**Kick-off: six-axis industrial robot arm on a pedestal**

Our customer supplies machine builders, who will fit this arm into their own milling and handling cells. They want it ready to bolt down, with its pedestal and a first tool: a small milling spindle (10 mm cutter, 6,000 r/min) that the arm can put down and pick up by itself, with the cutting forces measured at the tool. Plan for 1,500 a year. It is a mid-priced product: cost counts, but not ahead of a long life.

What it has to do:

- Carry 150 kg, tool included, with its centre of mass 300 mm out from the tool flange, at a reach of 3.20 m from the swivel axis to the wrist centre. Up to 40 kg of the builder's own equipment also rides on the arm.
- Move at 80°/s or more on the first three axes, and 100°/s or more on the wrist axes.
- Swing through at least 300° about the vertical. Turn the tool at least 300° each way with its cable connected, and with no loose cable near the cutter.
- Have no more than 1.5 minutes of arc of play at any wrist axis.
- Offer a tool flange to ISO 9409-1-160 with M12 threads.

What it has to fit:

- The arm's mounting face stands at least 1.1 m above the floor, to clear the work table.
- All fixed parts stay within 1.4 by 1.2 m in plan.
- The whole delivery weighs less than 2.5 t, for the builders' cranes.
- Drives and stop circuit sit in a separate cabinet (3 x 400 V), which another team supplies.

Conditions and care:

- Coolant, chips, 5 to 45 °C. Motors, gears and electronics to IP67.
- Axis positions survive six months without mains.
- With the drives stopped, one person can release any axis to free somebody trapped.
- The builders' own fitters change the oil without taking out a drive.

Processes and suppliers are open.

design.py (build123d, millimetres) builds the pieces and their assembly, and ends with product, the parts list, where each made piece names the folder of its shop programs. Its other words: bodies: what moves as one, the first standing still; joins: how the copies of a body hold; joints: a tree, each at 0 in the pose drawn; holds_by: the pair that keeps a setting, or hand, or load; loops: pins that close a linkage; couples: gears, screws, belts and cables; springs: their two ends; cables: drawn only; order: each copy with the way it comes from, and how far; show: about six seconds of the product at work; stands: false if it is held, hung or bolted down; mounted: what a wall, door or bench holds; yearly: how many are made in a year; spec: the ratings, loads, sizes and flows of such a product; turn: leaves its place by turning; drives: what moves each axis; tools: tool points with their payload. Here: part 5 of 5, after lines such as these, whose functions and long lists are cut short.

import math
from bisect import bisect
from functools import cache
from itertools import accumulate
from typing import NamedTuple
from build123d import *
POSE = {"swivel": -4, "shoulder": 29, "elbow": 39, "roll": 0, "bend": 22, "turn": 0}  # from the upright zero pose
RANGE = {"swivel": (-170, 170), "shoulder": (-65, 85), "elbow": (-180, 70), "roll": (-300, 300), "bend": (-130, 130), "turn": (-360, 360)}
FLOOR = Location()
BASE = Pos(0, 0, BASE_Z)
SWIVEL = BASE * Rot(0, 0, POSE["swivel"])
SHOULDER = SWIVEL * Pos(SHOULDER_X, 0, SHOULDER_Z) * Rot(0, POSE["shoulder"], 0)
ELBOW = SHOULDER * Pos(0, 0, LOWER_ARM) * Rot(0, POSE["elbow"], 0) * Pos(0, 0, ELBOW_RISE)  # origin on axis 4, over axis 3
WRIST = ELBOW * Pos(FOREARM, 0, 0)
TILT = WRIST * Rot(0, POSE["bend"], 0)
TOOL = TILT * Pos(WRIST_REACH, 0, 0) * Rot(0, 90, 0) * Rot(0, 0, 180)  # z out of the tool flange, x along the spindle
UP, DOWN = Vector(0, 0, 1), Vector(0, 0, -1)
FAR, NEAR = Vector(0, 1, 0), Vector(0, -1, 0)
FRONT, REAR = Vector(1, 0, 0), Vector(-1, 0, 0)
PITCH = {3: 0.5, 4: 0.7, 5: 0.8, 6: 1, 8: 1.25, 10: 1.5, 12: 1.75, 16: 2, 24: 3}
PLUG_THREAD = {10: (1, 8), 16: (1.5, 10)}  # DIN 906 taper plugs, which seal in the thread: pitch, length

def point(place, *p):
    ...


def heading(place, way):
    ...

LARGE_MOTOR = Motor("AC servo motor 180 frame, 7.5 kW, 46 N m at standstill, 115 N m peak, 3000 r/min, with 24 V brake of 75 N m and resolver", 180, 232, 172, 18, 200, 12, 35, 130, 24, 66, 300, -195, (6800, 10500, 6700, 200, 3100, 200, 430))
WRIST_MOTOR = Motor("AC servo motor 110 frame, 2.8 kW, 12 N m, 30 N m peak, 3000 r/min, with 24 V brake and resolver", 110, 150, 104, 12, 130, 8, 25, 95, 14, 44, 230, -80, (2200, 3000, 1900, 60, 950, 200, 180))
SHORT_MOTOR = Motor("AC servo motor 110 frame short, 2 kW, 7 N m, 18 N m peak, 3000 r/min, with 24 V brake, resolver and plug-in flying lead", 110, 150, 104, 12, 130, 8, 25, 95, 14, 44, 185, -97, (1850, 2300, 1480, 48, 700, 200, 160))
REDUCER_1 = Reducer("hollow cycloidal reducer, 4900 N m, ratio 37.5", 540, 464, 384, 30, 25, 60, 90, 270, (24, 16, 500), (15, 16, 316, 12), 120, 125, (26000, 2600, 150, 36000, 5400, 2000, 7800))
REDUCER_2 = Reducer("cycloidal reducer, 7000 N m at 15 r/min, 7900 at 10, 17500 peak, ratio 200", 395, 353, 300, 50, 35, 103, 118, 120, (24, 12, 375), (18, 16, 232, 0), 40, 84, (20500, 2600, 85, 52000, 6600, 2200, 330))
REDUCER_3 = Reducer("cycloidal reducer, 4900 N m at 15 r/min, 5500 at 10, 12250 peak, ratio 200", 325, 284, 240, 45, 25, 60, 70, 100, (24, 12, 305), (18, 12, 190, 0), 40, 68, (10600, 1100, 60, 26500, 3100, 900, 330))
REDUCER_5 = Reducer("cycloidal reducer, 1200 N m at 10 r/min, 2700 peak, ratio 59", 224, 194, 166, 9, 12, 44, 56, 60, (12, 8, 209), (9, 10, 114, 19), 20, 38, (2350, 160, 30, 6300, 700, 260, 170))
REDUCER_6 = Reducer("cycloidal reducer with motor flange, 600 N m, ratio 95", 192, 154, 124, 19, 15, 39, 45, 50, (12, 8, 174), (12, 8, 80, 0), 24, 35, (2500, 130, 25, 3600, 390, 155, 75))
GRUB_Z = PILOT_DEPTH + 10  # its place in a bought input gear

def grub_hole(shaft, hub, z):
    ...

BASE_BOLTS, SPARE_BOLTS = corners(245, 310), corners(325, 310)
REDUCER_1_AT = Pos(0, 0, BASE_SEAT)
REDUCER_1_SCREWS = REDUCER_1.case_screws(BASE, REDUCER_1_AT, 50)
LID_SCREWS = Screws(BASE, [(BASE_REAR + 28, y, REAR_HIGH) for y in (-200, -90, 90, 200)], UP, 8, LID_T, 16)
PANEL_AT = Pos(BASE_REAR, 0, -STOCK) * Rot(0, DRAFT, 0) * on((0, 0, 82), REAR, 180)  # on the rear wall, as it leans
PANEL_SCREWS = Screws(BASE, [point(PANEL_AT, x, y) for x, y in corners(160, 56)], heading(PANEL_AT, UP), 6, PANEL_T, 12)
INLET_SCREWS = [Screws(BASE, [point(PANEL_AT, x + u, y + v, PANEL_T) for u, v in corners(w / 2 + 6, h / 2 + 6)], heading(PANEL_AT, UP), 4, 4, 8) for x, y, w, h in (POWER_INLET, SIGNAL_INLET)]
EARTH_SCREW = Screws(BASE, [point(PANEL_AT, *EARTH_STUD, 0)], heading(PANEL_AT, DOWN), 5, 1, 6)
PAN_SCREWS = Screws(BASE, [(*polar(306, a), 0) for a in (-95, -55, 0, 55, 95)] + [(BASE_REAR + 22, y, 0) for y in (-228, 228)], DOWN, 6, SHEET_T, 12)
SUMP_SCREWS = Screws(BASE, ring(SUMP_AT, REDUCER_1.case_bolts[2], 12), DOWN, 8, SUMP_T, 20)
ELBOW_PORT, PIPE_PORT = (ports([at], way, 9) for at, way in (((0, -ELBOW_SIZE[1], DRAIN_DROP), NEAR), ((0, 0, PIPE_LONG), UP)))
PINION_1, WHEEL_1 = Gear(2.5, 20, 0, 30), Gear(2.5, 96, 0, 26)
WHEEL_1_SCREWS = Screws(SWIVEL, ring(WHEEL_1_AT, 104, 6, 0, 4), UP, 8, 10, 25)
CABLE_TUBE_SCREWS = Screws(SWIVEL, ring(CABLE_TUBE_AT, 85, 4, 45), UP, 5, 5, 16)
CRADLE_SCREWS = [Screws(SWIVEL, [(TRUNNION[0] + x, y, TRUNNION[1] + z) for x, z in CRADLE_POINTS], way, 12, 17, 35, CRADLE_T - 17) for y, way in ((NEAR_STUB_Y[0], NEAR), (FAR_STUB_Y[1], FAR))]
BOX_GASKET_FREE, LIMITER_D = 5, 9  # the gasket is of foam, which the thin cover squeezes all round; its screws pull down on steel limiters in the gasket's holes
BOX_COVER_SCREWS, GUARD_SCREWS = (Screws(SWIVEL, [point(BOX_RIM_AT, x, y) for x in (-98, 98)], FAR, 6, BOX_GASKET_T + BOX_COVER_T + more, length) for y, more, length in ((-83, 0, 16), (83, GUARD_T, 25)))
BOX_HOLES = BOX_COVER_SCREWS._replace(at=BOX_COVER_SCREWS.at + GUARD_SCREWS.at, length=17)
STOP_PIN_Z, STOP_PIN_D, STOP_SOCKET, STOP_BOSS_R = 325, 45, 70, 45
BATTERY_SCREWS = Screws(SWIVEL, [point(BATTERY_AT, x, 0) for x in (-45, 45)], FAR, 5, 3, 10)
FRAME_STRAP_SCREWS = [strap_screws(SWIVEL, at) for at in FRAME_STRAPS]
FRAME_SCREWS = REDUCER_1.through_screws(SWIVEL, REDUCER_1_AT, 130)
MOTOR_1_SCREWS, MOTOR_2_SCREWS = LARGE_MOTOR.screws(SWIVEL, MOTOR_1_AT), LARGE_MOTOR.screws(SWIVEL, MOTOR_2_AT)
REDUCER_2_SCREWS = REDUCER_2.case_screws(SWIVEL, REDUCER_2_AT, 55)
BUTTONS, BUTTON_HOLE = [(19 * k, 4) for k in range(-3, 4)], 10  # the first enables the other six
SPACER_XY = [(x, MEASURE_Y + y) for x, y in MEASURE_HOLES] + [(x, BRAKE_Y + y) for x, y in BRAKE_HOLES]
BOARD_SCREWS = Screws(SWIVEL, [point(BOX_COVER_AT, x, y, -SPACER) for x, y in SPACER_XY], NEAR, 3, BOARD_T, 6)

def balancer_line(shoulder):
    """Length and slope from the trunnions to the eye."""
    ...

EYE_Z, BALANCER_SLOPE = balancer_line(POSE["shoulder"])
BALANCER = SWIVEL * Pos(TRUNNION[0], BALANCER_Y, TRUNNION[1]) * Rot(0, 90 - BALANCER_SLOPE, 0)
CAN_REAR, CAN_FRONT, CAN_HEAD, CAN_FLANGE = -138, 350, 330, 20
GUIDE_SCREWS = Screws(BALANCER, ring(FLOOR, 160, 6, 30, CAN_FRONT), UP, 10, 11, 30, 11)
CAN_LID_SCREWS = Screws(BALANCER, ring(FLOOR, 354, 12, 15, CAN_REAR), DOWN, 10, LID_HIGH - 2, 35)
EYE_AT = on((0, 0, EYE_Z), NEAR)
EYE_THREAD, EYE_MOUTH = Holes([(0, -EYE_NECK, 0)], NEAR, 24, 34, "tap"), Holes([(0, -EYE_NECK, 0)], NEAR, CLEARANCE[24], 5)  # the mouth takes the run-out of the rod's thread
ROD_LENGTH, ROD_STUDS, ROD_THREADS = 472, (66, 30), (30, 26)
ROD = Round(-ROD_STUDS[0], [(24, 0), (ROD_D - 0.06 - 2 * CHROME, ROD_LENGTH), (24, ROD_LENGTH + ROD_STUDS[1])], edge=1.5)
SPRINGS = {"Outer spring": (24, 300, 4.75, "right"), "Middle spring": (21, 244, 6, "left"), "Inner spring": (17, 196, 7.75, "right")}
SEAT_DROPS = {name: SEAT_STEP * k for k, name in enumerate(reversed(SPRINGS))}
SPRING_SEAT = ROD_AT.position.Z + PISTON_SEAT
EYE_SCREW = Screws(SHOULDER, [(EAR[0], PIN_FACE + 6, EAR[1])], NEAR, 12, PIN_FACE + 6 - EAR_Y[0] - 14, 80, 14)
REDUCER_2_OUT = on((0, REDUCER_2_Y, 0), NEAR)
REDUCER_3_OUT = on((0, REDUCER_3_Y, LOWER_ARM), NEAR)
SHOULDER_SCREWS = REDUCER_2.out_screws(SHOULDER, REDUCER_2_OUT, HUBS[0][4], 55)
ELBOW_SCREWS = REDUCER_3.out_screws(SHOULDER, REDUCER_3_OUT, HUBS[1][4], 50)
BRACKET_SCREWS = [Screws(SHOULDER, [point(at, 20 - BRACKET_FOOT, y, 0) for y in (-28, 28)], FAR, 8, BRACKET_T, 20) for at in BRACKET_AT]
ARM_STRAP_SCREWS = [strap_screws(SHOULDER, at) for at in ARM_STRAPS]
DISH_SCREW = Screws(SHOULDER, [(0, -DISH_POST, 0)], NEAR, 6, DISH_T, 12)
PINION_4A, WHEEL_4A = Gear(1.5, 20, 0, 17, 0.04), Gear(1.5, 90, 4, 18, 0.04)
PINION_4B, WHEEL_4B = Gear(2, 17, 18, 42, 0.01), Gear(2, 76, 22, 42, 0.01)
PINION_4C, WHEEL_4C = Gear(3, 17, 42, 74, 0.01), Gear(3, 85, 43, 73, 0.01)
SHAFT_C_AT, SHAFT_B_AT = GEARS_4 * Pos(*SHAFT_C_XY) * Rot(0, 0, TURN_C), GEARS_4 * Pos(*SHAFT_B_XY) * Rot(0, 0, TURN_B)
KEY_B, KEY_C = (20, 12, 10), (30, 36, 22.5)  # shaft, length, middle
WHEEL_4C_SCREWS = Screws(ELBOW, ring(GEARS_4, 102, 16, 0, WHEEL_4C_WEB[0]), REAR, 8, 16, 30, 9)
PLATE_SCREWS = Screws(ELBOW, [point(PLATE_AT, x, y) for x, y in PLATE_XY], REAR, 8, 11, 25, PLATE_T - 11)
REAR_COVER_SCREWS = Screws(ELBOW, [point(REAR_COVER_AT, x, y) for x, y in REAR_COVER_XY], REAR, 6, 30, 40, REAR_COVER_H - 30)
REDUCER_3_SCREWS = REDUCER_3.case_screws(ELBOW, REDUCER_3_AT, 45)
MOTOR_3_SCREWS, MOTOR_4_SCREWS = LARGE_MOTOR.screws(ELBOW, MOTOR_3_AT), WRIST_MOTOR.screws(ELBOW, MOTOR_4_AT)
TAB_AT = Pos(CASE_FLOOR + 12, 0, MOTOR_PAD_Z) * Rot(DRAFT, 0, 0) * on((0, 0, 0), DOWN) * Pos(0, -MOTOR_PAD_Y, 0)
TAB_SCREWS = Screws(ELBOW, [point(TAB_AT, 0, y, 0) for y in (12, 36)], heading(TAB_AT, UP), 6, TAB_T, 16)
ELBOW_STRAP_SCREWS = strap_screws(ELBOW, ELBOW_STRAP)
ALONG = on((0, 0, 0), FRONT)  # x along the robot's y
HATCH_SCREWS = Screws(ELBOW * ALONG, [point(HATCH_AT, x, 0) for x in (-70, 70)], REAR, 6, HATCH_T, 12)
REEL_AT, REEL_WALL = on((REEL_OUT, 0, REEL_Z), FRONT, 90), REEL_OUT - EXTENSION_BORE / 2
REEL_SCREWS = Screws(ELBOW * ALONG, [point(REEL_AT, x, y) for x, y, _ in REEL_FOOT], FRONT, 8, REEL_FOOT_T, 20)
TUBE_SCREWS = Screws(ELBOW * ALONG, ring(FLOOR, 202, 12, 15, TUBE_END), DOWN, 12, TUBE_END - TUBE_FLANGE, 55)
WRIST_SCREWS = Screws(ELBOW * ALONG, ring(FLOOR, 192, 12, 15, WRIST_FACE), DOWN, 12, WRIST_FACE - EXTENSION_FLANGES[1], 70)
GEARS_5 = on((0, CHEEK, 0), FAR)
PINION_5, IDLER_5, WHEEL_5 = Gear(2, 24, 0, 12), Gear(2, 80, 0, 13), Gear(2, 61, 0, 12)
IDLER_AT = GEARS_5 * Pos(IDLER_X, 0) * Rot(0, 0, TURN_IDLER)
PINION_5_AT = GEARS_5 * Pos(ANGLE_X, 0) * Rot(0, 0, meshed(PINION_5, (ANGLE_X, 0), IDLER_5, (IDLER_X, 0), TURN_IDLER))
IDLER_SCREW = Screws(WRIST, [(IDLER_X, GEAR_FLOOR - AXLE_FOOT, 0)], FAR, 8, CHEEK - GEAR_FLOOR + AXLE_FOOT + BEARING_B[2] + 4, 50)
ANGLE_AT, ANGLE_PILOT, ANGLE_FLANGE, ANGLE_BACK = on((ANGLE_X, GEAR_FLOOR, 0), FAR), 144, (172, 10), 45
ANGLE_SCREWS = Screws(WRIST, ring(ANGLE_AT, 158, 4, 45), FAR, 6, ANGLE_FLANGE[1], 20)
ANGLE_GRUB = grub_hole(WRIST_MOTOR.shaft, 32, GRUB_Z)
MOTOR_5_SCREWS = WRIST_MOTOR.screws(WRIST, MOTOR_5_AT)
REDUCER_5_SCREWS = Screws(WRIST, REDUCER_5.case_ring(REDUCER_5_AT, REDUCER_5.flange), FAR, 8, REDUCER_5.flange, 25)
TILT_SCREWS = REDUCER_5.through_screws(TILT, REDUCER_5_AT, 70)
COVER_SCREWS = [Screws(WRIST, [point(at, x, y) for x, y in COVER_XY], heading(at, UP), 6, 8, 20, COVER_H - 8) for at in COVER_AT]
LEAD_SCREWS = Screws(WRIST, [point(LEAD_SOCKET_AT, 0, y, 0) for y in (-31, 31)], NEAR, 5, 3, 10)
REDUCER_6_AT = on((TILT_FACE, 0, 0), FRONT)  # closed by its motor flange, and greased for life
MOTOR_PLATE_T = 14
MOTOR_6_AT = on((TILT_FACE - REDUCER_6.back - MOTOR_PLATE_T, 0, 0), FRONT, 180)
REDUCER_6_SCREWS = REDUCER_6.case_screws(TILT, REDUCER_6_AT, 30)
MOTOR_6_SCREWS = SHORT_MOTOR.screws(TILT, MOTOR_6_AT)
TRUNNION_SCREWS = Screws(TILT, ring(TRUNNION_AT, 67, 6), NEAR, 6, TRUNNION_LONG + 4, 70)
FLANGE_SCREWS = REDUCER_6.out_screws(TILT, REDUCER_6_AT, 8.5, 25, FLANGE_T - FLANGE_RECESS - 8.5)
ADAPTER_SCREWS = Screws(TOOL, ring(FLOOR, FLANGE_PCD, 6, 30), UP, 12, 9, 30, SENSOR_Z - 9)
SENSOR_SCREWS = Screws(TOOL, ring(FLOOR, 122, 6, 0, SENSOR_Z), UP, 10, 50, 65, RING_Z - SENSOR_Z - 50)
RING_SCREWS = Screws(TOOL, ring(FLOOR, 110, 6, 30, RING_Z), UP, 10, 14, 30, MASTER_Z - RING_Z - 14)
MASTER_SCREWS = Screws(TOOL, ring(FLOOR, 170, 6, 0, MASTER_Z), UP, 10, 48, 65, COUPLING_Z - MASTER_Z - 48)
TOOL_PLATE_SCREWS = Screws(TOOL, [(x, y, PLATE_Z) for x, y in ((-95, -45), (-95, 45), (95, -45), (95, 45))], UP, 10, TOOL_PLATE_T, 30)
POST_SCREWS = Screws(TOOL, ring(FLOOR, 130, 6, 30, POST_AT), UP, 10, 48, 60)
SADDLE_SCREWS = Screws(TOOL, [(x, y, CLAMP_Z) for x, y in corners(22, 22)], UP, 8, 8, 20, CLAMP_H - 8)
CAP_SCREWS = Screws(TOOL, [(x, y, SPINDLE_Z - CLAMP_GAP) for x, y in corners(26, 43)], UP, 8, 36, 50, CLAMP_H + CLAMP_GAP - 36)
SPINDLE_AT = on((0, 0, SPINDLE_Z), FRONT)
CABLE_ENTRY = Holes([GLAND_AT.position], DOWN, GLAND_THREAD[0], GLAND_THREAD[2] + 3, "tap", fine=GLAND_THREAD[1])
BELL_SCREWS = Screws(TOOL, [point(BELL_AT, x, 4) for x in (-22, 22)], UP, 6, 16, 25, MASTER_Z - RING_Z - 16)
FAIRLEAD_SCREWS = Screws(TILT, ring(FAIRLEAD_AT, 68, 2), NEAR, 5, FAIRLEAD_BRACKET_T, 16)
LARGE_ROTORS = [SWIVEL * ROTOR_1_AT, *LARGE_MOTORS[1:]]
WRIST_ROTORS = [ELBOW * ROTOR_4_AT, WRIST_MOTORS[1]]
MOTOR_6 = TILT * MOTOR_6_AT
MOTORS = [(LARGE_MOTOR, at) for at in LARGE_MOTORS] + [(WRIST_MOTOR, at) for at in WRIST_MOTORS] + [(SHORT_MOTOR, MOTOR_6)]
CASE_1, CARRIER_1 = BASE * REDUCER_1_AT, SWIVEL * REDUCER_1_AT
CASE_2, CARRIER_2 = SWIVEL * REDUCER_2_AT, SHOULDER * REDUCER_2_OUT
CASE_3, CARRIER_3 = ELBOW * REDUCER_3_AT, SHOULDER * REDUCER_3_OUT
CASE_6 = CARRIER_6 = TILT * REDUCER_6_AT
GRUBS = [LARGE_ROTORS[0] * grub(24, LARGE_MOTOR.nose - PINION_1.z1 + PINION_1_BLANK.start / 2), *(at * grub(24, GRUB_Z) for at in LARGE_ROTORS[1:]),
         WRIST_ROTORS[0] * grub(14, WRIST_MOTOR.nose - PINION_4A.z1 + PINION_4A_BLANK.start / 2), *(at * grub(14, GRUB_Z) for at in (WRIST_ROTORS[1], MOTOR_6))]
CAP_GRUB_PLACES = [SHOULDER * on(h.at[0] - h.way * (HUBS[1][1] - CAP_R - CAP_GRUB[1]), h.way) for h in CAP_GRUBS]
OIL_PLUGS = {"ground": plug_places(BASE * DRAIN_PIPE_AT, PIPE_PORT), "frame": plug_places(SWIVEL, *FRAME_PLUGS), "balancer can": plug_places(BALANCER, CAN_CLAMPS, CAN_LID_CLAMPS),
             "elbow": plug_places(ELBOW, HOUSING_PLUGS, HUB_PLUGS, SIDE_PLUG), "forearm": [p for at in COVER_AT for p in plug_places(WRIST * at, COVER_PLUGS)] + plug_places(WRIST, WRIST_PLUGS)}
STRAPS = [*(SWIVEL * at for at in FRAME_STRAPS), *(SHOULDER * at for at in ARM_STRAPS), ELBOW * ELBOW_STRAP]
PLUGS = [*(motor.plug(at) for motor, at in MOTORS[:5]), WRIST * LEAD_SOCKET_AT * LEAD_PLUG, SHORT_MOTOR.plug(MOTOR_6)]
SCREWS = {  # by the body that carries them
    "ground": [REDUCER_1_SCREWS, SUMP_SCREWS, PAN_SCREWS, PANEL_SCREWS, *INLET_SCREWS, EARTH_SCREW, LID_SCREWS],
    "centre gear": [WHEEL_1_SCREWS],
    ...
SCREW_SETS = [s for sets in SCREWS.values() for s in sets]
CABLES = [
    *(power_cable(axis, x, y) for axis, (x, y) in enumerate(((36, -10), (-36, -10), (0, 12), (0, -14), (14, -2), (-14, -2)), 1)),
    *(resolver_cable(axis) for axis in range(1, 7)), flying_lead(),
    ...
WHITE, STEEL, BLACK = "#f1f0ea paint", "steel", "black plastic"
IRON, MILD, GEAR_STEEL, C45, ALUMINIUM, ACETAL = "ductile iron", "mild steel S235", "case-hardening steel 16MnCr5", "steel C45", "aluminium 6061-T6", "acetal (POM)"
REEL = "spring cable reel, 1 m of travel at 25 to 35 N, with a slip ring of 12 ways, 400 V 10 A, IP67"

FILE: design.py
def made(material, finish, *names):
    return {n: {"folder": n.lower().replace(" ", "_"), "material": material, "finish": finish} for n in names}


def bought(name, piece, grams=None, finish=STEEL, material="steel", **more):
    return {piece: {"bought": name, "finish": finish, "material": material, **({"grams": grams} if grams else {}), **more}}


def standard(name, *pieces):
    return {piece: {"bought": name} for piece in pieces}


def threads(holes, male=False):
    return [{"male": male, "d": holes.d, "pitch": holes.pitch, "from": tuple(Vector(p)), "to": tuple(Vector(p) - holes.way * holes.depth)} for p in holes.at]


def stud(d, z0, z1, pitch=0):
    return {"male": True, "d": d, "pitch": pitch or PITCH[d], "from": (0, 0, z0), "to": (0, 0, z1)}


def taper_stud(d):
    pitch, length = PLUG_THREAD[d]
    return stud(d, 0, -length, pitch)


# a unit's parts: copies and finish
DARK = "#2e2f33 paint"
MOTOR_PARTS = {"case": (1, DARK), "stator": (1, "copper"), "rotor": (1, STEEL), "bearing": (2, STEEL), "brake": (1, "blackened steel"), "resolver": (1, "brass"), "cap": (1, DARK)}
REDUCER_PARTS = {"case": (1, WHITE), "main bearing": (2, STEEL), "seal": (1, "black rubber"), "carrier": (1, WHITE), "disc": (2, STEEL), "crankshaft": (3, STEEL), "input": (1, STEEL)}
FIXED, TURNING = ("case", "main bearing", "seal"), ("carrier", "disc", "crankshaft")


def unit_pieces(prefix, unit, parts, **tapped):
    pieces = {}
    for (part, (_, finish)), grams in zip(parts.items(), unit.grams):
        pieces |= bought(unit.name, f"{prefix} {part}", grams, finish, **({"threads": threads(tapped[part])} if part in tapped else {}))
    return pieces


def named(piece, *numbers):
    return [f"{piece}-{k}" for k in numbers or (1,)]


def each(piece, count):
    return named(piece, *range(1, count + 1))


def one(*pieces):
    return [f"{piece}-1" for piece in pieces]


def motor(axis, *parts):
    """Parts of one axis' motor; without any named, all that stand still."""
    prefix, k = [("Large", 1), ("Large", 2), ("Large", 3), ("Wrist", 1), ("Wrist", 2), ("Short", 1)][axis - 1]
    return [f"{prefix} motor {p}-{n}" for p in parts or [p for p in MOTOR_PARTS if p != "rotor"] for n in ((2 * k - 1, 2 * k) if p == "bearing" else (k,))]


def o_ring(axis):
    return named("Large O-ring", axis) if axis < 4 else named("Small O-ring", axis - 3)


def set_screw(axis):
    return named("Set screw M6x8", axis) if axis < 4 else named("Set screw M5x5", axis - 3)


def motor_fixed(axis):
    return motor(axis) + o_ring(axis) + named("Motor plug", axis) * (axis < 6)


def reducer(axis, parts):
    return [name for p in parts for name in each(f"Reducer {axis} {p}", REDUCER_PARTS[p][0])]


def screw_names(screw_set):
    same = [s for s in SCREW_SETS if (s.m, s.length) == (screw_set.m, screw_set.length)]
    before = sum(len(s.at) for s in same[:[s is screw_set for s in same].index(True)])
    return named(f"Screw M{screw_set.m}x{screw_set.length}", *range(before + 1, before + len(screw_set.at) + 1))


def oil_plugs(link):
    before = sum(len(OIL_PLUGS[k]) for k in list(OIL_PLUGS)[:list(OIL_PLUGS).index(link)])
    return named("Oil plug", *range(before + 1, before + len(OIL_PLUGS[link]) + 1))


def bearing(size, k):
    return [f"Bearing {size} inner-{k}", f"Bearing {size} outer-{k}"]


PIECES = {
    **made(MILD, WHITE, "Foot", "Leg", "Low side rail", "Low cross rail", "Top side rail", "Top cross rail", "Hood lid", "Hood skirt", "Sump plate", "Base pan", "Board cover", "Tube hatch", "Near cradle arm", "Far cradle arm"),
    **made(MILD, "#2b2b2d paint", "Top plate"),
    **made(MILD, "zinc steel", "Connector plate", "Harness strap"),
    **made(C45, "chrome", "Cable tube"),
    **made(IRON, WHITE, "Base", "Frame", "Balancer can", "Balancer lid", "Lower arm", "Elbow housing", "Tube shaft", "Extension", "Wrist housing", "Tilting housing"),
    **made("aluminium A356", WHITE, "Rear cover", "Wrist cover", "Elbow cap"),
    **made("aluminium 1050-H14", WHITE, "Shoulder dish"),
    **made(ALUMINIUM, WHITE, "Gear plate"),
    **made(GEAR_STEEL, STEEL, "Pinion 1", "Wheel 1", "Pinion 4a", "Wheel 4a", "Pinion shaft 4b", "Wheel 4b", "Pinion shaft 4c", "Wheel 4c", "Pinion 5", "Idler 5", "Wheel 5"),
    **made(C45, WHITE, "Rod guide", "Rod eye"),
    **made("alloy steel 42CrMo4", WHITE, "Stop pin"),
    **made(C45, "blackened steel", "Piston", "Eye washer", "Idler axle", "Wrist trunnion"),
    **made(C45, "#a43ab8 paint", "Guide sleeve"),
    **made("alloy steel 42CrMo4", "chrome", "Piston rod"),
    **made("alloy steel 42CrMo4", "nickel steel", "Eye pin", "Tool flange"),
    **made("spring steel", "blackened steel", *SPRINGS),
    **made("FR4", "green plastic", "Measurement board", "Brake release board"),
    **made(ALUMINIUM, "#f0b888 paint", "Tool adapter"),
    **made(ALUMINIUM, "#7fa6d6 paint", "Sensor ring"),
    **made(ALUMINIUM, "#c4c4f0 paint", "Tool plate", "Spindle post"),
    **made(ALUMINIUM, "#1c7cf0 paint", "Spindle saddle", "Spindle cap"),
    **made(MILD, WHITE, "Shoulder bracket", "Elbow bracket", "Harness plate", "Button guard"),
    **made(C45, STEEL, "Eccentric bush 4b", "Eccentric bush 4c"),
    **made(GEAR_STEEL, STEEL, "Seal ring"),
    **made(MILD, WHITE, "Fairlead bracket"), **made(ACETAL, "white plastic", "Fairlead"), **made(ALUMINIUM, "aluminium", "Cable bell"),
    **made(MILD, "blackened steel", "Bearing retainer"),
    **unit_pieces("Large motor", LARGE_MOTOR, MOTOR_PARTS), **unit_pieces("Wrist motor", WRIST_MOTOR, MOTOR_PARTS), **unit_pieces("Short motor", SHORT_MOTOR, MOTOR_PARTS),
    **unit_pieces("Reducer 1", REDUCER_1, REDUCER_PARTS, input=WHEEL_1_SCREWS.tapped().within(REDUCER_1_AT)),
    **unit_pieces("Reducer 2", REDUCER_2, REDUCER_PARTS, carrier=SHOULDER_SCREWS.tapped().within(REDUCER_2_OUT), input=grub_hole(LARGE_MOTOR.shaft, REDUCER_2.input, GRUB_Z)),
    **unit_pieces("Reducer 3", REDUCER_3, REDUCER_PARTS, carrier=ELBOW_SCREWS.tapped().within(REDUCER_3_OUT), input=grub_hole(LARGE_MOTOR.shaft, REDUCER_3.input, GRUB_Z)),
    **unit_pieces("Reducer 5", REDUCER_5, REDUCER_PARTS),
    **unit_pieces("Reducer 6", REDUCER_6, REDUCER_PARTS, carrier=FLANGE_SCREWS.tapped().within(REDUCER_6_AT), input=grub_hole(SHORT_MOTOR.shaft, REDUCER_6.input, GRUB_Z)),
    **bought(REDUCER_6.name, "Reducer 6 motor flange", 1500, threads=threads(MOTOR_6_SCREWS.tapped(MOTOR_PLATE_T).within(MOTOR_6_AT))),
    **bought("spiral bevel gearbox 1 : 1, 40 N m", "Angle gearbox case", 3600, "aluminium", "aluminium", threads=threads(MOTOR_5_SCREWS.tapped().within(ANGLE_AT))),
    **bought("spiral bevel gearbox 1 : 1, 40 N m", "Angle gearbox input", 150, threads=threads(ANGLE_GRUB)), **bought("spiral bevel gearbox 1 : 1, 40 N m", "Angle gearbox output", 400),
    **standard("BEARING 6202", "Bearing 6202 inner", "Bearing 6202 outer"), **bought("shim ring DIN 988 120 x 150 x 1", "Preload shim", 50),
    **bought("cylindrical roller bearing NJ202", "Bearing NJ202 inner", 15), **bought("cylindrical roller bearing NJ202", "Bearing NJ202 outer", 33),
    **bought("cylindrical roller bearing NJ204", "Bearing NJ204 inner", 35), **bought("cylindrical roller bearing NJ204", "Bearing NJ204 outer", 75),
    **bought("taper roller bearing 32928", "Front bearing cone", 1750), **bought("taper roller bearing 32928", "Front bearing cup", 800),
    **bought("taper roller bearing 32924", "Rear bearing cone", 1250), **bought("taper roller bearing 32924", "Rear bearing cup", 550),
    **bought("cylindrical roller bearing NU1916, greased", "Support bearing inner", 140), **bought("cylindrical roller bearing NU1916, greased", "Support bearing outer", 290),
    **bought("maintenance-free spherical plain bearing GE40-UK-2RS", "Eye bearing inner", 170), **bought("maintenance-free spherical plain bearing GE40-UK-2RS", "Eye bearing outer", 140),
    **bought("heavy washer DIN 7349 8.4 x 21 x 4", "Idler washer", 9, "zinc steel"),
    **bought("circlip DIN 472 35 x 1.5", "Idler circlip", 3, "blackened steel", "spring steel", flexible=True),
    **bought("self-lubricating bronze plain bush with graphite plugs 50 x 56 x 22", "Bush", 95, "bronze", "bronze"),
    **bought("metal-cased rod wiper 50 x 60 x 7", "Rod wiper", 18, "black rubber", "rubber NBR"),
    **bought("radial lip seal 170 x 200 x 15 FKM", "Tube seal", 170, "black rubber", "rubber FKM"),
    **bought("radial lip seal 65 x 80 x 8 FKM", "Sleeve seal", 22, "black rubber", "rubber FKM"),
    **bought("radial lip seal 75 x 90 x 8 FKM", "Sump seal", 26, "black rubber", "rubber FKM"),
    **bought("radial lip seal 80 x 100 x 8 FKM", "Trunnion seal", 40, "black rubber", "rubber FKM"),
    **standard("ORING 126x2.5", "Large O-ring"), **standard("ORING 91x2.5", "Small O-ring"), **standard("ORING 10x2", "Button O-ring"),
    **bought("polyurethane buffer sleeve 72 x 52 x 40 as fitted, free bore 51, 95 Shore A", "Shoulder damper", 95, "black rubber", "polyurethane"),
    **bought("polyurethane buffer sleeve 72 x 52 x 30 as fitted, free bore 51, 95 Shore A", "Elbow damper", 70, "black rubber", "polyurethane"),
    **bought("taper screw plug DIN 906 M10x1", "Oil plug", 4, "zinc steel", threads=[taper_stud(10)]),
    **bought("taper screw plug DIN 906 M16x1.5", "Jack plug", 13, "zinc steel", threads=[taper_stud(16)]),
    **bought("elbow fitting M10x1, taper male and female", "Drain elbow", 55, "zinc steel", threads=[taper_stud(10), *threads(ELBOW_PORT)]),

    **bought("extension nipple M10x1, taper male and female", "Drain pipe", 100, "zinc steel", threads=[taper_stud(10), *threads(PIPE_PORT)]),
    **bought("parallel key DIN 6885 A 6 x 6 x 12", "Key 4b", 3), **bought(f"parallel key DIN 6885 A 8 x 7 x {KEY_C[1]}", "Key 4c", 15),
    **bought("keyed motor plug, 630 V, 30 A held and 70 A peak, with brake, thermistor and resolver contacts", "Motor plug", 70, BLACK, "PA6-GF30"),
    **bought("keyed socket on a motor's flying lead, 630 V, 30 A", "Lead socket", 60, BLACK, "PA6-GF30"),
    **bought("panel connector, 24 power and 36 signal poles and earth, 630 V, 35 A held and 70 A peak", "Power inlet", 520, "aluminium", "aluminium"),
    **bought("panel connector 12 poles, 24 V and serial link", "Signal inlet", 160, "aluminium", "aluminium"),
    **bought("ring terminal M5 for 6 mm2", "Earth lug", 0.5, "copper", "copper"),
    **bought("lithium battery pack 7.2 V 17 Ah with protection and thermistor", "Battery", 240, "blue plastic", "ABS"),
    **bought("sealed push button IP67 with solder pins, 24 V 0.1 A", "Release button", 3, BLACK, "PA6"),
    **bought("engraved self-adhesive plate 150 x 50 x 1, to prop or sling the arm before a release", "Release label", 8, "white plastic", "ABS"),
    **bought(f"flat gasket of closed-cell EPDM foam, {BOX_GASKET_FREE} thick", "Box gasket", 9, "black rubber", "foam"),
    **bought("compression limiter for M6, 6.6 x 9 x 3", "Compression limiter", 0.7, "zinc steel"),
    **bought("slit rubber grommet for four cables of 7 in a hole of 25", "Box grommet", 9, "black rubber", "rubber EPDM"),
    **bought("six-axis force and torque sensor, 2500 N, 400 N m, 24 V 2 W", "Force sensor", 2700, "#b4b4e6 paint", "aluminium", threads=threads(RING_SCREWS.tapped())),
    **bought("tool changer, 200 kg, with a self-locking 24 V lock motor", "Changer master", 7200, "#cfdc7c paint", "aluminium", threads=threads(CABLE_ENTRY)),
    **bought("tool changer, 200 kg, with a self-locking 24 V lock motor", "Changer tool side", 4300, "#4a4a4e paint", "aluminium", threads=threads(TOOL_PLATE_SCREWS.tapped())),
    **bought("milling spindle motor 230 V 1.5 kW, 6000 r/min", "Spindle body", 4600, "#12861a paint"),
    **bought("milling spindle motor 230 V 1.5 kW, 6000 r/min", "Spindle shaft", 1100, "#2a2ab4 paint"),
    **bought("milling spindle motor 230 V 1.5 kW, 6000 r/min", "Spindle plug", 60, "white plastic", "PA6"),
    **bought("carbide end mill 10, four flutes", "End mill", 60, material="carbide"),
    **standard("ISO4017 M24x100", "Base bolt"), **standard("ISO7089 M24", "Base washer"), **standard("ISO4032 M24", "Piston nut"), **standard("ISO4032 M12", "Eye nut"),
    **bought(REEL, "Cable reel stand", 1700, WHITE, "aluminium"), **bought(REEL, "Cable reel drum", 600, BLACK, "PA6"),
    **standard("GLAND M16", "Cable gland"), **standard("ISO10642 M5x12", "Countersunk screw M5x12"),
    **{f"Set screw {size}": {"bought": f"ISO4026 {size}"} for size in ("M5x5", "M6x8", "M6x12")}, **standard("ISO4026 M8x16", "Stop pin screw"), **standard("STANDOFF M3x11", "Board spacer"),
    **{f"Dowel {size}": {"bought": f"ISO2338 {size}"} for size in ("8x20", "10x24", "12x24")},
    **{f"Screw M{s.m}x{s.length}": {"bought": f"ISO4762 M{s.m}x{s.length}"} for s in SCREW_SETS}}
PIECES["Piston rod"]["threads"] = [stud(24, ROD.start, ROD.start + ROD_THREADS[0]), stud(24, ROD.end, ROD.end - ROD_THREADS[1])]
PIECES["Rod eye"]["threads"] = threads(EYE_THREAD)

BODIES = {
    "ground": reducer(1, FIXED) + one("Sump plate", "Sump seal", "Drain elbow", "Drain pipe") + named("Dowel 8x20", 3, 4) + oil_plugs("ground"),
    "frame": [*one("Frame", "Cable tube", "Stop pin", "Stop pin screw", "Near cradle arm", "Far cradle arm", "Box gasket", "Board cover", "Measurement board", "Brake release board", "Battery", "Button guard", "Release label"), *each("Harness strap", 2), *named("Dowel 12x24", 1, 5, 6, 7, 8),
              *each("Board spacer", len(SPACER_XY)), *each("Release button", len(BUTTONS)), *each("Button O-ring", len(BUTTONS)), *each("Box grommet", 2), *each("Compression limiter", len(BOX_HOLES.at)), *named("Eye bearing outer", 2, 3),
              *reducer(1, TURNING), *reducer(2, FIXED), *motor_fixed(1), *motor_fixed(2), *oil_plugs("frame")],
    "centre gear": one("Reducer 1 input", "Wheel 1"),
    "rotor 1": motor(1, "rotor") + one("Pinion 1"),
    "rotor 2": motor(2, "rotor") + one("Reducer 2 input"),
    "balancer can": [*one("Balancer can", "Balancer lid", "Rod guide", "Rod wiper", "Jack plug", *SPRINGS), *each("Bush", 2), *named("Eye bearing inner", 2, 3), *oil_plugs("balancer can")],
    "balancer rod": one("Piston rod", "Piston", "Piston nut", "Rod eye", "Eye bearing outer"),
    "lower arm": [*one("Lower arm", "Shoulder dish", "Elbow cap", "Eye pin", "Eye washer", "Eye nut", "Eye bearing inner"), *each("Set screw M6x12", 3), *one("Shoulder damper", "Elbow damper", "Shoulder bracket", "Elbow bracket"),
                  *named("Harness strap", 3, 4), *named("Dowel 12x24", 2, 3), *reducer(2, TURNING), *reducer(3, TURNING)],
    "elbow": [*one("Elbow housing", "Gear plate", "Rear cover", "Sleeve seal", "Tube seal", "Front bearing cup", "Rear bearing cup"), *each("Bearing NJ202 outer", 2), *each("Bearing NJ204 outer", 2), *each("Dowel 8x20", 2),
              *each("Eccentric bush 4b", 2), *each("Eccentric bush 4c", 2), "Harness plate-1", "Harness strap-5", *reducer(3, FIXED), *motor_fixed(3), *motor_fixed(4), *oil_plugs("elbow")],
    "rotor 3": motor(3, "rotor") + one("Reducer 3 input"),
    "rotor 4": motor(4, "rotor") + one("Pinion 4a"),
    "shaft 4b": one("Pinion shaft 4b", "Wheel 4a", "Key 4b") + each("Bearing NJ202 inner", 2),
    "shaft 4c": one("Pinion shaft 4c", "Wheel 4b", "Key 4c") + each("Bearing NJ204 inner", 2),
    "forearm": [*one("Tube shaft", "Seal ring", "Lead socket", "Wheel 4c", "Preload shim", "Front bearing cone", "Rear bearing cone", "Tube hatch", "Extension", "Cable reel stand", "Wrist housing", "Angle gearbox case", "Idler axle", "Idler washer", "Support bearing outer", "Trunnion seal"),
                "Bearing retainer-1", *named("Countersunk screw M5x12", 3, 4, 5, 6), *each("Wrist cover", 2), *each("Dowel 10x24", 2), "Bearing 6202 inner-1", "Motor plug-6", *reducer(5, FIXED), *motor_fixed(5), *oil_plugs("forearm")],
    "reel drum": one("Cable reel drum"),
    "rotor 5": motor(5, "rotor") + one("Angle gearbox input"),
    "pinion 5": one("Angle gearbox output", "Pinion 5"),
    "idler 5": one("Idler 5", "Bearing 6202 outer", "Idler circlip"),
    "wheel 5": one("Wheel 5", "Reducer 5 input"),
    "tilting housing": [*one("Tilting housing", "Wrist trunnion", "Support bearing inner", "Reducer 6 motor flange"), *named("Dowel 10x24", 3, 4, 5), "Motor plug-7", *reducer(5, TURNING), *reducer(6, FIXED), *motor_fixed(6),
                        *one("Fairlead bracket", "Fairlead"), *each("Countersunk screw M5x12", 2)],
    "rotor 6": motor(6, "rotor") + one("Reducer 6 input"),
    "tool": [*one("Tool flange", "Tool adapter", "Force sensor", "Sensor ring", "Changer master", "Changer tool side", "Tool plate", "Spindle post", "Spindle saddle", "Spindle cap", "Spindle body", "Spindle plug"),
             *one("Cable bell", "Cable gland"), "Dowel 12x24-4", *reducer(6, TURNING)],
    "spindle": one("Spindle shaft", "End mill")}
for link, sets in SCREWS.items():
    BODIES[link] += [name for s in sets for name in screw_names(s)]
for number in range(1, 7):
    BODIES[f"rotor {number}"] += set_screw(number)


def hinge(name, base, moves, place, way=UP):
    limits = {"range": [end - POSE[name] for end in RANGE[name]]} if name in RANGE else {}
    return {"name": name, "type": "hinge", "on": base, "moves": moves, "at": tuple(place.position), "axis": tuple(heading(place, way)), **limits}


def gearing(follows, drive, ratio, follower, driver, **more):
    return {"follows": follows, "drive": drive, "ratio": ratio, "between": one(follower, driver), **more}


def drive(joint, axis, rated, peak, speed):
    return {"joint": joint, "by": motor(axis, "stator", "rotor"), "rated": rated, "peak": peak, "speed": speed, "brake": True}


def put(names, link, way, travel):
    return {"put": names if isinstance(names, list) else [names], "from": tuple(heading(link, way)), "travel": travel}


def group(name, *steps):
    return {"group": name, "steps": [{"put": s} if isinstance(s, list) else s for s in steps]}


def tighten(screw_set):
    return put(screw_names(screw_set), screw_set.link, screw_set.way, screw_set.length + screw_set.sunk + 5)


def tighten_beside(screw_set):
    """Screws of a flange on a tube, which come in from the side one by one."""
    back = heading(screw_set.link, screw_set.way) * (screw_set.length + 5)
    return [{"put": [name], "path": [tuple(back), tuple(heading(screw_set.link, (p.X, p.Y, 0)))]} for name, p in zip(screw_names(screw_set), screw_set.at)]


def come(names, link, *moves):
    return {"put": names, "path": [tuple(heading(link, move)) for move in moves]}


def motor_group(axis, pinion):
    """A motor with its O-ring and the gear on its shaft."""
    place = MOTORS[axis - 1][1]
    return group(f"motor {axis}", motor(axis, *MOTOR_PARTS), put(o_ring(axis), place, UP, 80), put(one(pinion), place, UP, 80), put(set_screw(axis), GRUBS[axis - 1], UP, 15))


def fit_motor(axis, screw_set, travel=90):
    return [put(f"@motor {axis}", MOTORS[axis - 1][1], DOWN, travel), tighten(screw_set)]


def plug_in(axis):
    return put(named("Motor plug", axis), PLUGS[axis - 1], UP, 12)


def screw_in_plugs(link):
    return [put(name, at, UP, 20) for name, at in zip(oil_plugs(link), OIL_PLUGS[link])]


def fit_strap(k, screw_set):
    return [put(f"Harness strap-{k}", STRAPS[k - 1], UP, 30), tighten(screw_set)]


def inner_rings(size):
    """Roller bearings come apart: their inner rings are pressed onto a countershaft on the bench, and slide into the rollers."""
    return [put(named(f"Bearing {size} inner", k), ELBOW, way, 20) for k, way in ((1, FRONT), (2, REAR))]


def eye_bearing(k):
    return [f"Eye bearing outer-{k}", f"Eye bearing inner-{k}"]


PEDESTAL = [
    {"put": each("Foot", 4)}, put(each("Leg", 4), FLOOR, UP, 50),
    put(each("Low cross rail", 2), FLOOR, UP, 900), put("Low side rail-1", FLOOR, NEAR, 100), put("Low side rail-2", FLOOR, FAR, 100),
    put(each("Top cross rail", 2), FLOOR, UP, 150), put(each("Top side rail", 2), FLOOR, UP, 150), put("Top plate-1", FLOOR, UP, 50), put(each("Guide sleeve", 4), FLOOR, UP, 30)]
SWIVEL_UNIT = [
    group("connector plate", one("Connector plate"), put(one("Power inlet", "Signal inlet"), BASE * PANEL_AT, UP, 40), *map(tighten, INLET_SCREWS), put("Earth lug-1", BASE * PANEL_AT, DOWN, 20), tighten(EARTH_SCREW)),
    group("sump", one("Sump plate"), put("Sump seal-1", BASE, DOWN, 20), put("Drain elbow-1", BASE, DOWN, 20)),
    group("axis 1", reducer(1, REDUCER_PARTS), put("Dowel 12x24-1", BASE, UP, 30)),
    group("swivel unit", one("Base"), put("@axis 1", BASE, UP, 200), tighten(REDUCER_1_SCREWS), put("Wheel 1-1", BASE, UP, 30), tighten(WHEEL_1_SCREWS),
          put("Frame-1", BASE, UP, 200), tighten(FRAME_SCREWS), put("Cable tube-1", BASE, UP, 300), tighten(CABLE_TUBE_SCREWS),
          put(named("Dowel 8x20", 3, 4), BASE, DOWN, 20), put("@sump", BASE, DOWN, 130), tighten(SUMP_SCREWS), put("Drain pipe-1", BASE, FAR, 130), *screw_in_plugs("ground"),
          put("@connector plate", BASE * PANEL_AT, UP, 50), tighten(PANEL_SCREWS), put("Base pan-1", BASE, DOWN, 30), tighten(PAN_SCREWS)),
    put("@swivel unit", BASE, UP, 50), *(come(named(piece, k), BASE, (0, 0, 105), (0, y, 0)) for piece in ("Base washer", "Base bolt") for k, (_, y) in enumerate(BASE_BOLTS, 1)),
    group("hood", one("Hood lid"), put("Hood skirt-1", BASE, DOWN, 30)), put("@hood", BASE, REAR, 100), tighten(LID_SCREWS),
    put("Stop pin-1", BASE, DOWN, STOP_SOCKET + 5), put("Stop pin screw-1", SWIVEL, FRONT, 30),
    motor_group(1, "Pinion 1"), *fit_motor(1, MOTOR_1_SCREWS), plug_in(1),
    group("axis 2", reducer(2, FIXED + TURNING), put("Dowel 12x24-2", SWIVEL, NEAR, 30)), put("@axis 2", SWIVEL, NEAR, 150), tighten(REDUCER_2_SCREWS),
    motor_group(2, "Reducer 2 input"), *fit_motor(2, MOTOR_2_SCREWS), plug_in(2),
    *screw_in_plugs("frame"), *fit_strap(1, FRAME_STRAP_SCREWS[0]), *fit_strap(2, FRAME_STRAP_SCREWS[1]),
    put(each("Box grommet", 2), SWIVEL, REAR, 25), put("Battery-1", SWIVEL, FAR, 150), tighten(BATTERY_SCREWS),
    group("brake release", one("Brake release board"), put(each("Release button", len(BUTTONS)), SWIVEL, FAR, 10), put(each("Button O-ring", len(BUTTONS)), SWIVEL, FAR, 15)),
    group("boards", one("Board cover"), put(each("Board spacer", len(SPACER_XY)), SWIVEL, FAR, 20), put("@brake release", SWIVEL, NEAR, 20), put("Measurement board-1", SWIVEL, NEAR, 20), tighten(BOARD_SCREWS)),
    group("gasket", one("Box gasket"), put(each("Compression limiter", len(BOX_HOLES.at)), SWIVEL, FAR, 10)),
    put("@gasket", SWIVEL, FAR, 50), put("@boards", SWIVEL, FAR, 50), tighten(BOX_COVER_SCREWS), put("Button guard-1", SWIVEL, FAR, 20), tighten(GUARD_SCREWS), put("Release label-1", SWIVEL, FAR, 20)]
BALANCER_UNIT = [
    group("rod guide", one("Rod guide"), put("Bush-1", BALANCER, DOWN, 30), put("Bush-2", BALANCER, UP, 40), put("Rod wiper-1", BALANCER, UP, 20)),
    group("piston", one("Piston rod"), put("Piston-1", BALANCER, DOWN, 80), put("Piston nut-1", BALANCER, DOWN, 40)),
    group("eye", one("Rod eye"), put(eye_bearing(1), BALANCER, NEAR, 50)),
    group("balancer", one("Balancer can"), put("@rod guide", BALANCER, UP, 120), tighten(GUIDE_SCREWS), *(put(one(name), BALANCER, DOWN, 500) for name in SPRINGS),
          put("@piston", BALANCER, DOWN, 620), put("Balancer lid-1", BALANCER, DOWN, 50), tighten(CAN_LID_SCREWS), *screw_in_plugs("balancer can"), put("@eye", BALANCER, UP, 40)),
    group("near cradle", one("Near cradle arm"), put(eye_bearing(2), SWIVEL, FAR, 30)), group("far cradle", one("Far cradle arm"), put(eye_bearing(3), SWIVEL, NEAR, 30)),
    put(named("Dowel 12x24", 5, 6), SWIVEL, NEAR, 30), put(named("Dowel 12x24", 7, 8), SWIVEL, FAR, 30),
    put("@balancer", BALANCER, REAR, 400), put("@near cradle", SWIVEL, NEAR, 40), tighten(CRADLE_SCREWS[0]), put("@far cradle", SWIVEL, FAR, 40), tighten(CRADLE_SCREWS[1]),
    group("lower arm", one("Lower arm"), put(one("Shoulder damper", "Elbow damper"), SHOULDER, FAR, 45), put(one("Shoulder bracket", "Elbow bracket"), SHOULDER, FAR, 30), *map(tighten, BRACKET_SCREWS),
          *fit_strap(3, ARM_STRAP_SCREWS[0]), *fit_strap(4, ARM_STRAP_SCREWS[1])),
    put("@lower arm", SWIVEL, NEAR, 250), tighten(SHOULDER_SCREWS), put("Shoulder dish-1", SWIVEL, NEAR, 120), tighten(DISH_SCREW),
    put("Eye pin-1", SWIVEL, NEAR, 90), *(come(one(piece), BALANCER, (0, 8 - 6 * k, 0), (-200, 0, 0)) for k, piece in enumerate(("Eye washer", "Eye nut"))), tighten(EYE_SCREW),
    put("Jack plug-1", BALANCER, DOWN, 20)]
ELBOW_UNIT = [
    group("shaft 4b", one("Pinion shaft 4b"), put("Key 4b-1", ELBOW * SHAFT_B_AT, FRONT, 10), put("Wheel 4a-1", ELBOW, FRONT, 40), *inner_rings("NJ202")),
    group("shaft 4c", one("Pinion shaft 4c"), put("Key 4c-1", ELBOW * SHAFT_C_AT, FRONT, 10), put("Wheel 4b-1", ELBOW, FRONT, 70), *inner_rings("NJ204")),
    *(group(f"bush {shaft}-{k}", named(f"Eccentric bush {shaft}", k), put(named(f"Bearing {size} outer", k), ELBOW, way, 20))
      for size, shaft in (("NJ202", "4b"), ("NJ204", "4c")) for k, way in ((1, REAR), (2, FRONT))),
    group("tube", one("Tube shaft"), put("Seal ring-1", ELBOW, REAR, 480)), group("axis 3", reducer(3, FIXED + TURNING), put("Dowel 12x24-3", ELBOW, NEAR, 30)),
    group("gear plate", one("Gear plate"), put("Sleeve seal-1", ELBOW, FRONT, 20), put("@bush 4b-2", ELBOW, FRONT, 20), put("@bush 4c-2", ELBOW, FRONT, 20)),
    motor_group(3, "Reducer 3 input"), motor_group(4, "Pinion 4a"),
    group("elbow unit", one("Elbow housing"), put(one("Front bearing cup", "Front bearing cone"), ELBOW, FRONT, 70), put("Tube seal-1", ELBOW, FRONT, 30), put("@tube", ELBOW, FRONT, 480),
          put(one("Rear bearing cup", "Rear bearing cone"), ELBOW, REAR, 120), put("Preload shim-1", ELBOW, REAR, 120), put("@bush 4b-1", ELBOW, REAR, 120), put("@bush 4c-1", ELBOW, REAR, 120),
          put("@shaft 4b", ELBOW, REAR, 120), put("@shaft 4c", ELBOW, REAR, 120), put("Wheel 4c-1", ELBOW, REAR, 120), tighten(WHEEL_4C_SCREWS),
          put(each("Dowel 8x20", 2), ELBOW, REAR, 20), put("@gear plate", ELBOW, REAR, 40), tighten(PLATE_SCREWS), *screw_in_plugs("elbow"), *fit_motor(4, MOTOR_4_SCREWS, 60), plug_in(4),
          put("@axis 3", ELBOW, NEAR, 150), tighten(REDUCER_3_SCREWS), *fit_motor(3, MOTOR_3_SCREWS, 200), plug_in(3), put("Dowel 10x24-1", ELBOW, FRONT, 30),
          put("Harness plate-1", ELBOW * TAB_AT, UP, 20), tighten(TAB_SCREWS), *fit_strap(5, ELBOW_STRAP_SCREWS)),
    put("@elbow unit", ELBOW, FAR, 100), tighten(ELBOW_SCREWS), put("Elbow cap-1", ELBOW, NEAR, 80), *(put(name, at, UP, 25) for name, at in zip(each("Set screw M6x12", 3), CAP_GRUB_PLACES)),
    put("Extension-1", ELBOW, FRONT, 40), *tighten_beside(TUBE_SCREWS), put("Dowel 10x24-2", ELBOW, FRONT, 30)]
WRIST_UNIT = [
    motor_group(5, "Angle gearbox input"), motor_group(6, "Reducer 6 input"),
    group("axis 6", reducer(6, FIXED + TURNING) + one("Reducer 6 motor flange"), *fit_motor(6, MOTOR_6_SCREWS, 60)),
    group("fairlead", one("Fairlead"), put("Fairlead bracket-1", TILT, NEAR, 45), tighten(FAIRLEAD_SCREWS)),
    group("tilting unit", one("Tilting housing"), put("@axis 6", TILT, FRONT, 240), tighten(REDUCER_6_SCREWS), plug_in(7), put("Tool flange-1", TILT, FRONT, 30), tighten(FLANGE_SCREWS), put("Dowel 12x24-4", TILT, FRONT, 30),
          put("@fairlead", TILT, FAR, 60), put(each("Countersunk screw M5x12", 2), TILT, FAR, 20)),
    group("idler", one("Idler 5"), put(bearing("6202", 1), WRIST, NEAR, 20), put("Idler circlip-1", WRIST, NEAR, 10)), group("trunnion", one("Wrist trunnion"), put("Support bearing inner-1", WRIST, FAR, 80)),
    group("axis 5", reducer(5, REDUCER_PARTS), put(named("Dowel 10x24", 3, 4, 5), WRIST, NEAR, 30)),
    group("wrist", one("Wrist housing"), put("@tilting unit", TILT, FRONT, 300), put("@axis 5", WRIST, FAR, 100), tighten(REDUCER_5_SCREWS), tighten(TILT_SCREWS),
          put("Trunnion seal-1", WRIST, NEAR, 50), put("Support bearing outer-1", WRIST, NEAR, 40), put("Bearing retainer-1", WRIST, NEAR, 20), put(named("Countersunk screw M5x12", 3, 4, 5, 6), WRIST, NEAR, 20),
          put("@trunnion", WRIST, NEAR, 80), tighten(TRUNNION_SCREWS), put("Lead socket-1", WRIST, NEAR, 20), tighten(LEAD_SCREWS),
          put(one("Angle gearbox case", "Angle gearbox output"), WRIST, FAR, 220), tighten(ANGLE_SCREWS), *fit_motor(5, MOTOR_5_SCREWS, 280), plug_in(5),
          put(one("Pinion 5", "Wheel 5", "Idler axle"), WRIST, FAR, 40), put("@idler", WRIST, FAR, 30), put("Idler washer-1", WRIST, FAR, 20), tighten(IDLER_SCREW), put(oil_plugs("forearm")[6:], WRIST, FAR, 30), put("Wrist cover-2", WRIST, FAR, 30), tighten(COVER_SCREWS[1])),
    put("@wrist", WRIST, FRONT, 60), *tighten_beside(WRIST_SCREWS),
    plug_in(6), put("Wrist cover-1", WRIST, NEAR, 30), tighten(COVER_SCREWS[0]), put(oil_plugs("forearm")[:3], WRIST, NEAR, 20), put(oil_plugs("forearm")[3:6], WRIST, FAR, 20),
    put("Tube hatch-1", ELBOW, NEAR, 20), tighten(HATCH_SCREWS), put("Rear cover-1", ELBOW, REAR, 30), tighten(REAR_COVER_SCREWS),
    put(one("Cable reel stand", "Cable reel drum"), ELBOW, FAR, 30), tighten(REEL_SCREWS)]
TOOL_STACK = [
    group("sensor ring", one("Sensor ring"), put("Cable bell-1", TOOL, DOWN, 20), tighten(BELL_SCREWS)), group("master", one("Changer master"), put("Cable gland-1", TOOL, DOWN, 20)),
    *(step for name, screw_set in (("Tool adapter-1", ADAPTER_SCREWS), ("Force sensor-1", SENSOR_SCREWS), ("@sensor ring", RING_SCREWS), ("@master", MASTER_SCREWS)) for step in (put(name, TOOL, UP, 45), tighten(screw_set))),
    group("spindle", one("Spindle body", "Spindle shaft", "Spindle plug"), put("End mill-1", TOOL, FRONT, 50)),
    group("milling head", one("Changer tool side"), *(step for piece, screw_set in (("Tool plate", TOOL_PLATE_SCREWS), ("Spindle post", POST_SCREWS), ("Spindle saddle", SADDLE_SCREWS)) for step in (put(one(piece), TOOL, UP, 30), tighten(screw_set))),
          put("@spindle", TOOL, UP, 100), put("Spindle cap-1", TOOL, UP, 50), tighten(CAP_SCREWS)),
    put("@milling head", TOOL, UP, 50)]

WELDS = [*zip(each("Foot", 4), each("Leg", 4)), *(("Top plate-1", c) for c in each("Leg", 4) + each("Top side rail", 2) + each("Top cross rail", 2)), one("Hood lid", "Hood skirt"),
         *((f"{level} {kind} rail-{k}", f"Leg-{leg}") for level in ("Low", "Top") for kind, k, legs in (("side", 1, (1, 2)), ("side", 2, (3, 4)), ("cross", 1, (1, 4)), ("cross", 2, (2, 3))) for leg in legs)]  # MAG fillets
PRESSED = [
    one("Wheel 4a", "Pinion shaft 4b"), one("Wheel 4b", "Pinion shaft 4c"), one("Pinion 5", "Angle gearbox output"), one("Wheel 5", "Reducer 5 input"),  # each also has a key
    *((f"Bearing {size} inner-{k}", f"{shaft}-1") for size, shaft in (("NJ202", "Pinion shaft 4b"), ("NJ204", "Pinion shaft 4c")) for k in (1, 2)),
    *((f"Bearing {size} outer-{k}", f"Eccentric bush {shaft}-{k}") for size, shaft in (("NJ202", "4b"), ("NJ204", "4c")) for k in (1, 2)), one("Bearing 6202 outer", "Idler 5"),
    *(one(piece, "Elbow housing") for piece in ("Front bearing cup", "Rear bearing cup")), one("Front bearing cone", "Tube shaft"),  # the preload keeps each on its shoulder
    one("Support bearing outer", "Wrist housing"), one("Support bearing inner", "Wrist trunnion"), one("Seal ring", "Tube shaft"), *(one(damper, "Lower arm") for damper in ("Shoulder damper", "Elbow damper")),
    *zip(each("Eye bearing outer", 3), one("Rod eye", "Near cradle arm", "Far cradle arm")), *((c, "Balancer can-1") for c in named("Eye bearing inner", 2, 3)),
    one("Sump seal", "Sump plate"), one("Tube seal", "Elbow housing"), one("Sleeve seal", "Gear plate"), one("Trunnion seal", "Wrist housing"), one("Rod wiper", "Rod guide"),  # rubber rims, 0.3 over their bores, drawn as fitted
    *((c, "Rod guide-1") for c in each("Bush", 2)),
    *zip(each("Dowel 12x24", 8), one("Reducer 1 carrier", "Reducer 2 carrier", "Reducer 3 carrier", "Tool flange", *["Frame"] * 4)),
    *zip(each("Dowel 10x24", 5), one("Tube shaft", "Extension", *["Reducer 5 carrier"] * 3)), *zip(each("Dowel 8x20", 4), one("Elbow housing", "Elbow housing", "Base", "Base")),
    *((c, "Frame-1") for c in each("Box grommet", 2)),  # held by their rubber ribs
    *((c, "Board cover-1") for c in each("Board spacer", len(SPACER_XY))),  # self-clinching
    one("End mill", "Spindle shaft"),  # shrunk in
    *((f"Motor plug-{axis}", motor(axis, "case")[0]) for axis in range(1, 6)), ("Motor plug-6", "Lead socket-1"), ("Motor plug-7", "Short motor case-1")]  # keyed and latched
BEDDED = [(f"Eccentric bush {shaft}-{k}", seat) for shaft in ("4b", "4c") for k, seat in enumerate(one("Elbow housing", "Gear plate"), 1)]  # in retaining compound

product = {
    "name": "Six-axis industrial robot, 150 kg at 3.20 m, on a pedestal",
    "yearly": 1500,
    "pieces": PIECES,
    "bodies": BODIES,
    "joins": [*([a, b, "weld"] for a, b in WELDS), *([a, b, "press"] for a, b in PRESSED), *([a, b, "glue"] for a, b in BEDDED), [*one("Release label", "Board cover"), "glue"], [*one("Spindle body", "Spindle cap"), "clamp"],
              *([c, "Brake release board-1", "solder"] for c in each("Release button", len(BUTTONS)))],
    "joints": [
        hinge("swivel", "ground", "frame", CARRIER_1), hinge("centre gear", "frame", "centre gear", CARRIER_1), hinge("rotor 1", "frame", "rotor 1", LARGE_ROTORS[0], DOWN),
        hinge("shoulder", "frame", "lower arm", CASE_2, DOWN), hinge("rotor 2", "frame", "rotor 2", LARGE_ROTORS[1], DOWN),
        {**hinge("balancer swing", "frame", "balancer can", BALANCER, NEAR), "range": [balancer_line(end)[1] - BALANCER_SLOPE + margin for end, margin in zip(RANGE["shoulder"], (-0.5, 2))]},
        {"name": "balancer stroke", "type": "slide", "on": "balancer can", "moves": "balancer rod", "at": tuple(point(BALANCER, 0, 0, CAN_HEAD)), "axis": tuple(heading(BALANCER, UP)),
         "range": [balancer_line(end)[0] - EYE_Z + margin for end, margin in ((0, -1), (RANGE["shoulder"][1], 1))]},
        hinge("elbow", "lower arm", "elbow", CASE_3, DOWN), hinge("rotor 3", "elbow", "rotor 3", LARGE_ROTORS[2], DOWN),
        hinge("roll", "elbow", "forearm", ELBOW, FRONT), hinge("shaft 4c", "elbow", "shaft 4c", ELBOW * SHAFT_C_AT, DOWN), hinge("shaft 4b", "elbow", "shaft 4b", ELBOW * SHAFT_B_AT, DOWN),
        hinge("rotor 4", "elbow", "rotor 4", WRIST_ROTORS[0], DOWN),
        hinge("bend", "forearm", "tilting housing", WRIST, FAR), hinge("wheel 5", "forearm", "wheel 5", WRIST * GEARS_5), hinge("idler 5", "forearm", "idler 5", WRIST * IDLER_AT),
        hinge("pinion 5", "forearm", "pinion 5", WRIST * PINION_5_AT), hinge("rotor 5", "forearm", "rotor 5", WRIST_ROTORS[1]),
        hinge("turn", "tilting housing", "tool", CASE_6), hinge("rotor 6", "tilting housing", "rotor 6", MOTOR_6), hinge("spindle", "tool", "spindle", TOOL * SPINDLE_AT),
        {**hinge("cable reel", "forearm", "reel drum", ELBOW * ALONG * REEL_AT), "holds_by": "load"}],  # the cable turns it against its spring
    "loops": [{"between": ["balancer rod", "lower arm"], "at": tuple((BALANCER * EYE_AT).position), "axis": tuple(heading(SWIVEL, FAR))}],

    "couples": [
        gearing("centre gear", "swivel", 37.5, "Reducer 1 input", "Reducer 1 crankshaft", unit=True), gearing("rotor 1", "centre gear", -WHEEL_1.teeth / PINION_1.teeth, "Pinion 1", "Wheel 1"),
        gearing("rotor 2", "shoulder", 200, "Reducer 2 input", "Reducer 2 crankshaft", unit=True), gearing("rotor 3", "elbow", -200, "Reducer 3 input", "Reducer 3 crankshaft", unit=True),
        gearing("shaft 4c", "roll", -WHEEL_4C.teeth / PINION_4C.teeth, "Pinion shaft 4c", "Wheel 4c"), gearing("shaft 4b", "shaft 4c", -WHEEL_4B.teeth / PINION_4B.teeth, "Pinion shaft 4b", "Wheel 4b"),
        gearing("rotor 4", "shaft 4b", -WHEEL_4A.teeth / PINION_4A.teeth, "Pinion 4a", "Wheel 4a"),
        gearing("wheel 5", "bend", 59, "Reducer 5 input", "Reducer 5 crankshaft", unit=True), gearing("idler 5", "wheel 5", -WHEEL_5.teeth / IDLER_5.teeth, "Idler 5", "Wheel 5"),
        gearing("pinion 5", "idler 5", -IDLER_5.teeth / PINION_5.teeth, "Pinion 5", "Idler 5"), gearing("rotor 5", "pinion 5", 1, "Angle gearbox input", "Angle gearbox output", unit=True),
        gearing("rotor 6", "turn", 95, "Reducer 6 input", "Reducer 6 crankshaft", unit=True)],
    "springs": [{"copy": f"{name}-1", "from": ["balancer can", tuple(point(BALANCER, 0, 0, CAN_HEAD - drop))], "to": ["balancer rod", tuple(point(BALANCER, 0, 0, SPRING_SEAT - drop))]} for name, drop in SEAT_DROPS.items()],
    # Rated is the lesser of motor x ratio x 0.85 (0.94 on the spur stages of axis 4) and the reducer's rating; axes 2, 3 and 5 average under 10 r/min.
    # Stretched level with 150 kg, axis 2 bears 12.7 kN m, of which the balancer takes 7.2. The most that is left is 6.3 kN m, with the lower arm at 30 to 60 degrees:
    # 37 of the motor's 46 N m at standstill, losses counted; with the load 300 off the flange and 50 kg on the pad, 7.4 kN m and 44 N m.
    "drives": [drive("swivel", 1, 4900, 12000, 100), drive("shoulder", 2, 7800, 17500, 90), drive("elbow", 3, 5500, 12250, 90), drive("roll", 4, 1135, 2700, 170), drive("bend", 5, 1135, 2700, 120), drive("turn", 6, 570, 1400, 190),
               {"joint": "spindle", "by": one("Spindle body", "Spindle shaft"), "rated": 2.4, "peak": 4.8, "speed": 36000}],
    "tools": [{"on": "Tool flange-1", "at": tuple(TOOL.position), "payload_kg": 150}],  # the tool stack that is drawn counts toward it
    "cables": CABLES,
    "order": PEDESTAL + SWIVEL_UNIT + BALANCER_UNIT + ELBOW_UNIT + WRIST_UNIT + TOOL_STACK,
    "show": [
        {"move": {"swivel": -25, "shoulder": 14, "elbow": -22, "bend": 8, "turn": -25, "spindle": 1440}, "seconds": 1.2},
        {"move": {"swivel": 25, "shoulder": 14, "elbow": -22, "bend": 8, "turn": 25, "spindle": 5040}, "seconds": 2, "steady": True},
        {"move": {"swivel": 60, "shoulder": -45, "elbow": -20, "roll": 120, "bend": -70, "turn": 200, "spindle": 5040}, "seconds": 1.6},
        {"move": {"swivel": -30, "shoulder": 35, "elbow": -95, "roll": -90, "bend": 65, "turn": -180, "spindle": 5040}, "seconds": 1.8},
        {"move": {"swivel": 0, "shoulder": 0, "elbow": 0, "roll": 0, "bend": 0, "turn": 0, "spindle": 5040}, "seconds": 1.5}],
    "stands": False,
    "mounted": each("Foot", 4),
    # the robot's 1,300 kg, with an estimated 770 kg of pedestal and 35 kg of tool
    # IP67 holds for motors, gear cases, balancer, plugs and the board box; the cable ways in base and arms hold only sheathed cables, and drain
    "spec": {"grams": 2105000, "ip": 67, "mates": [["Tool flange-1", "PCD 160"]]}}
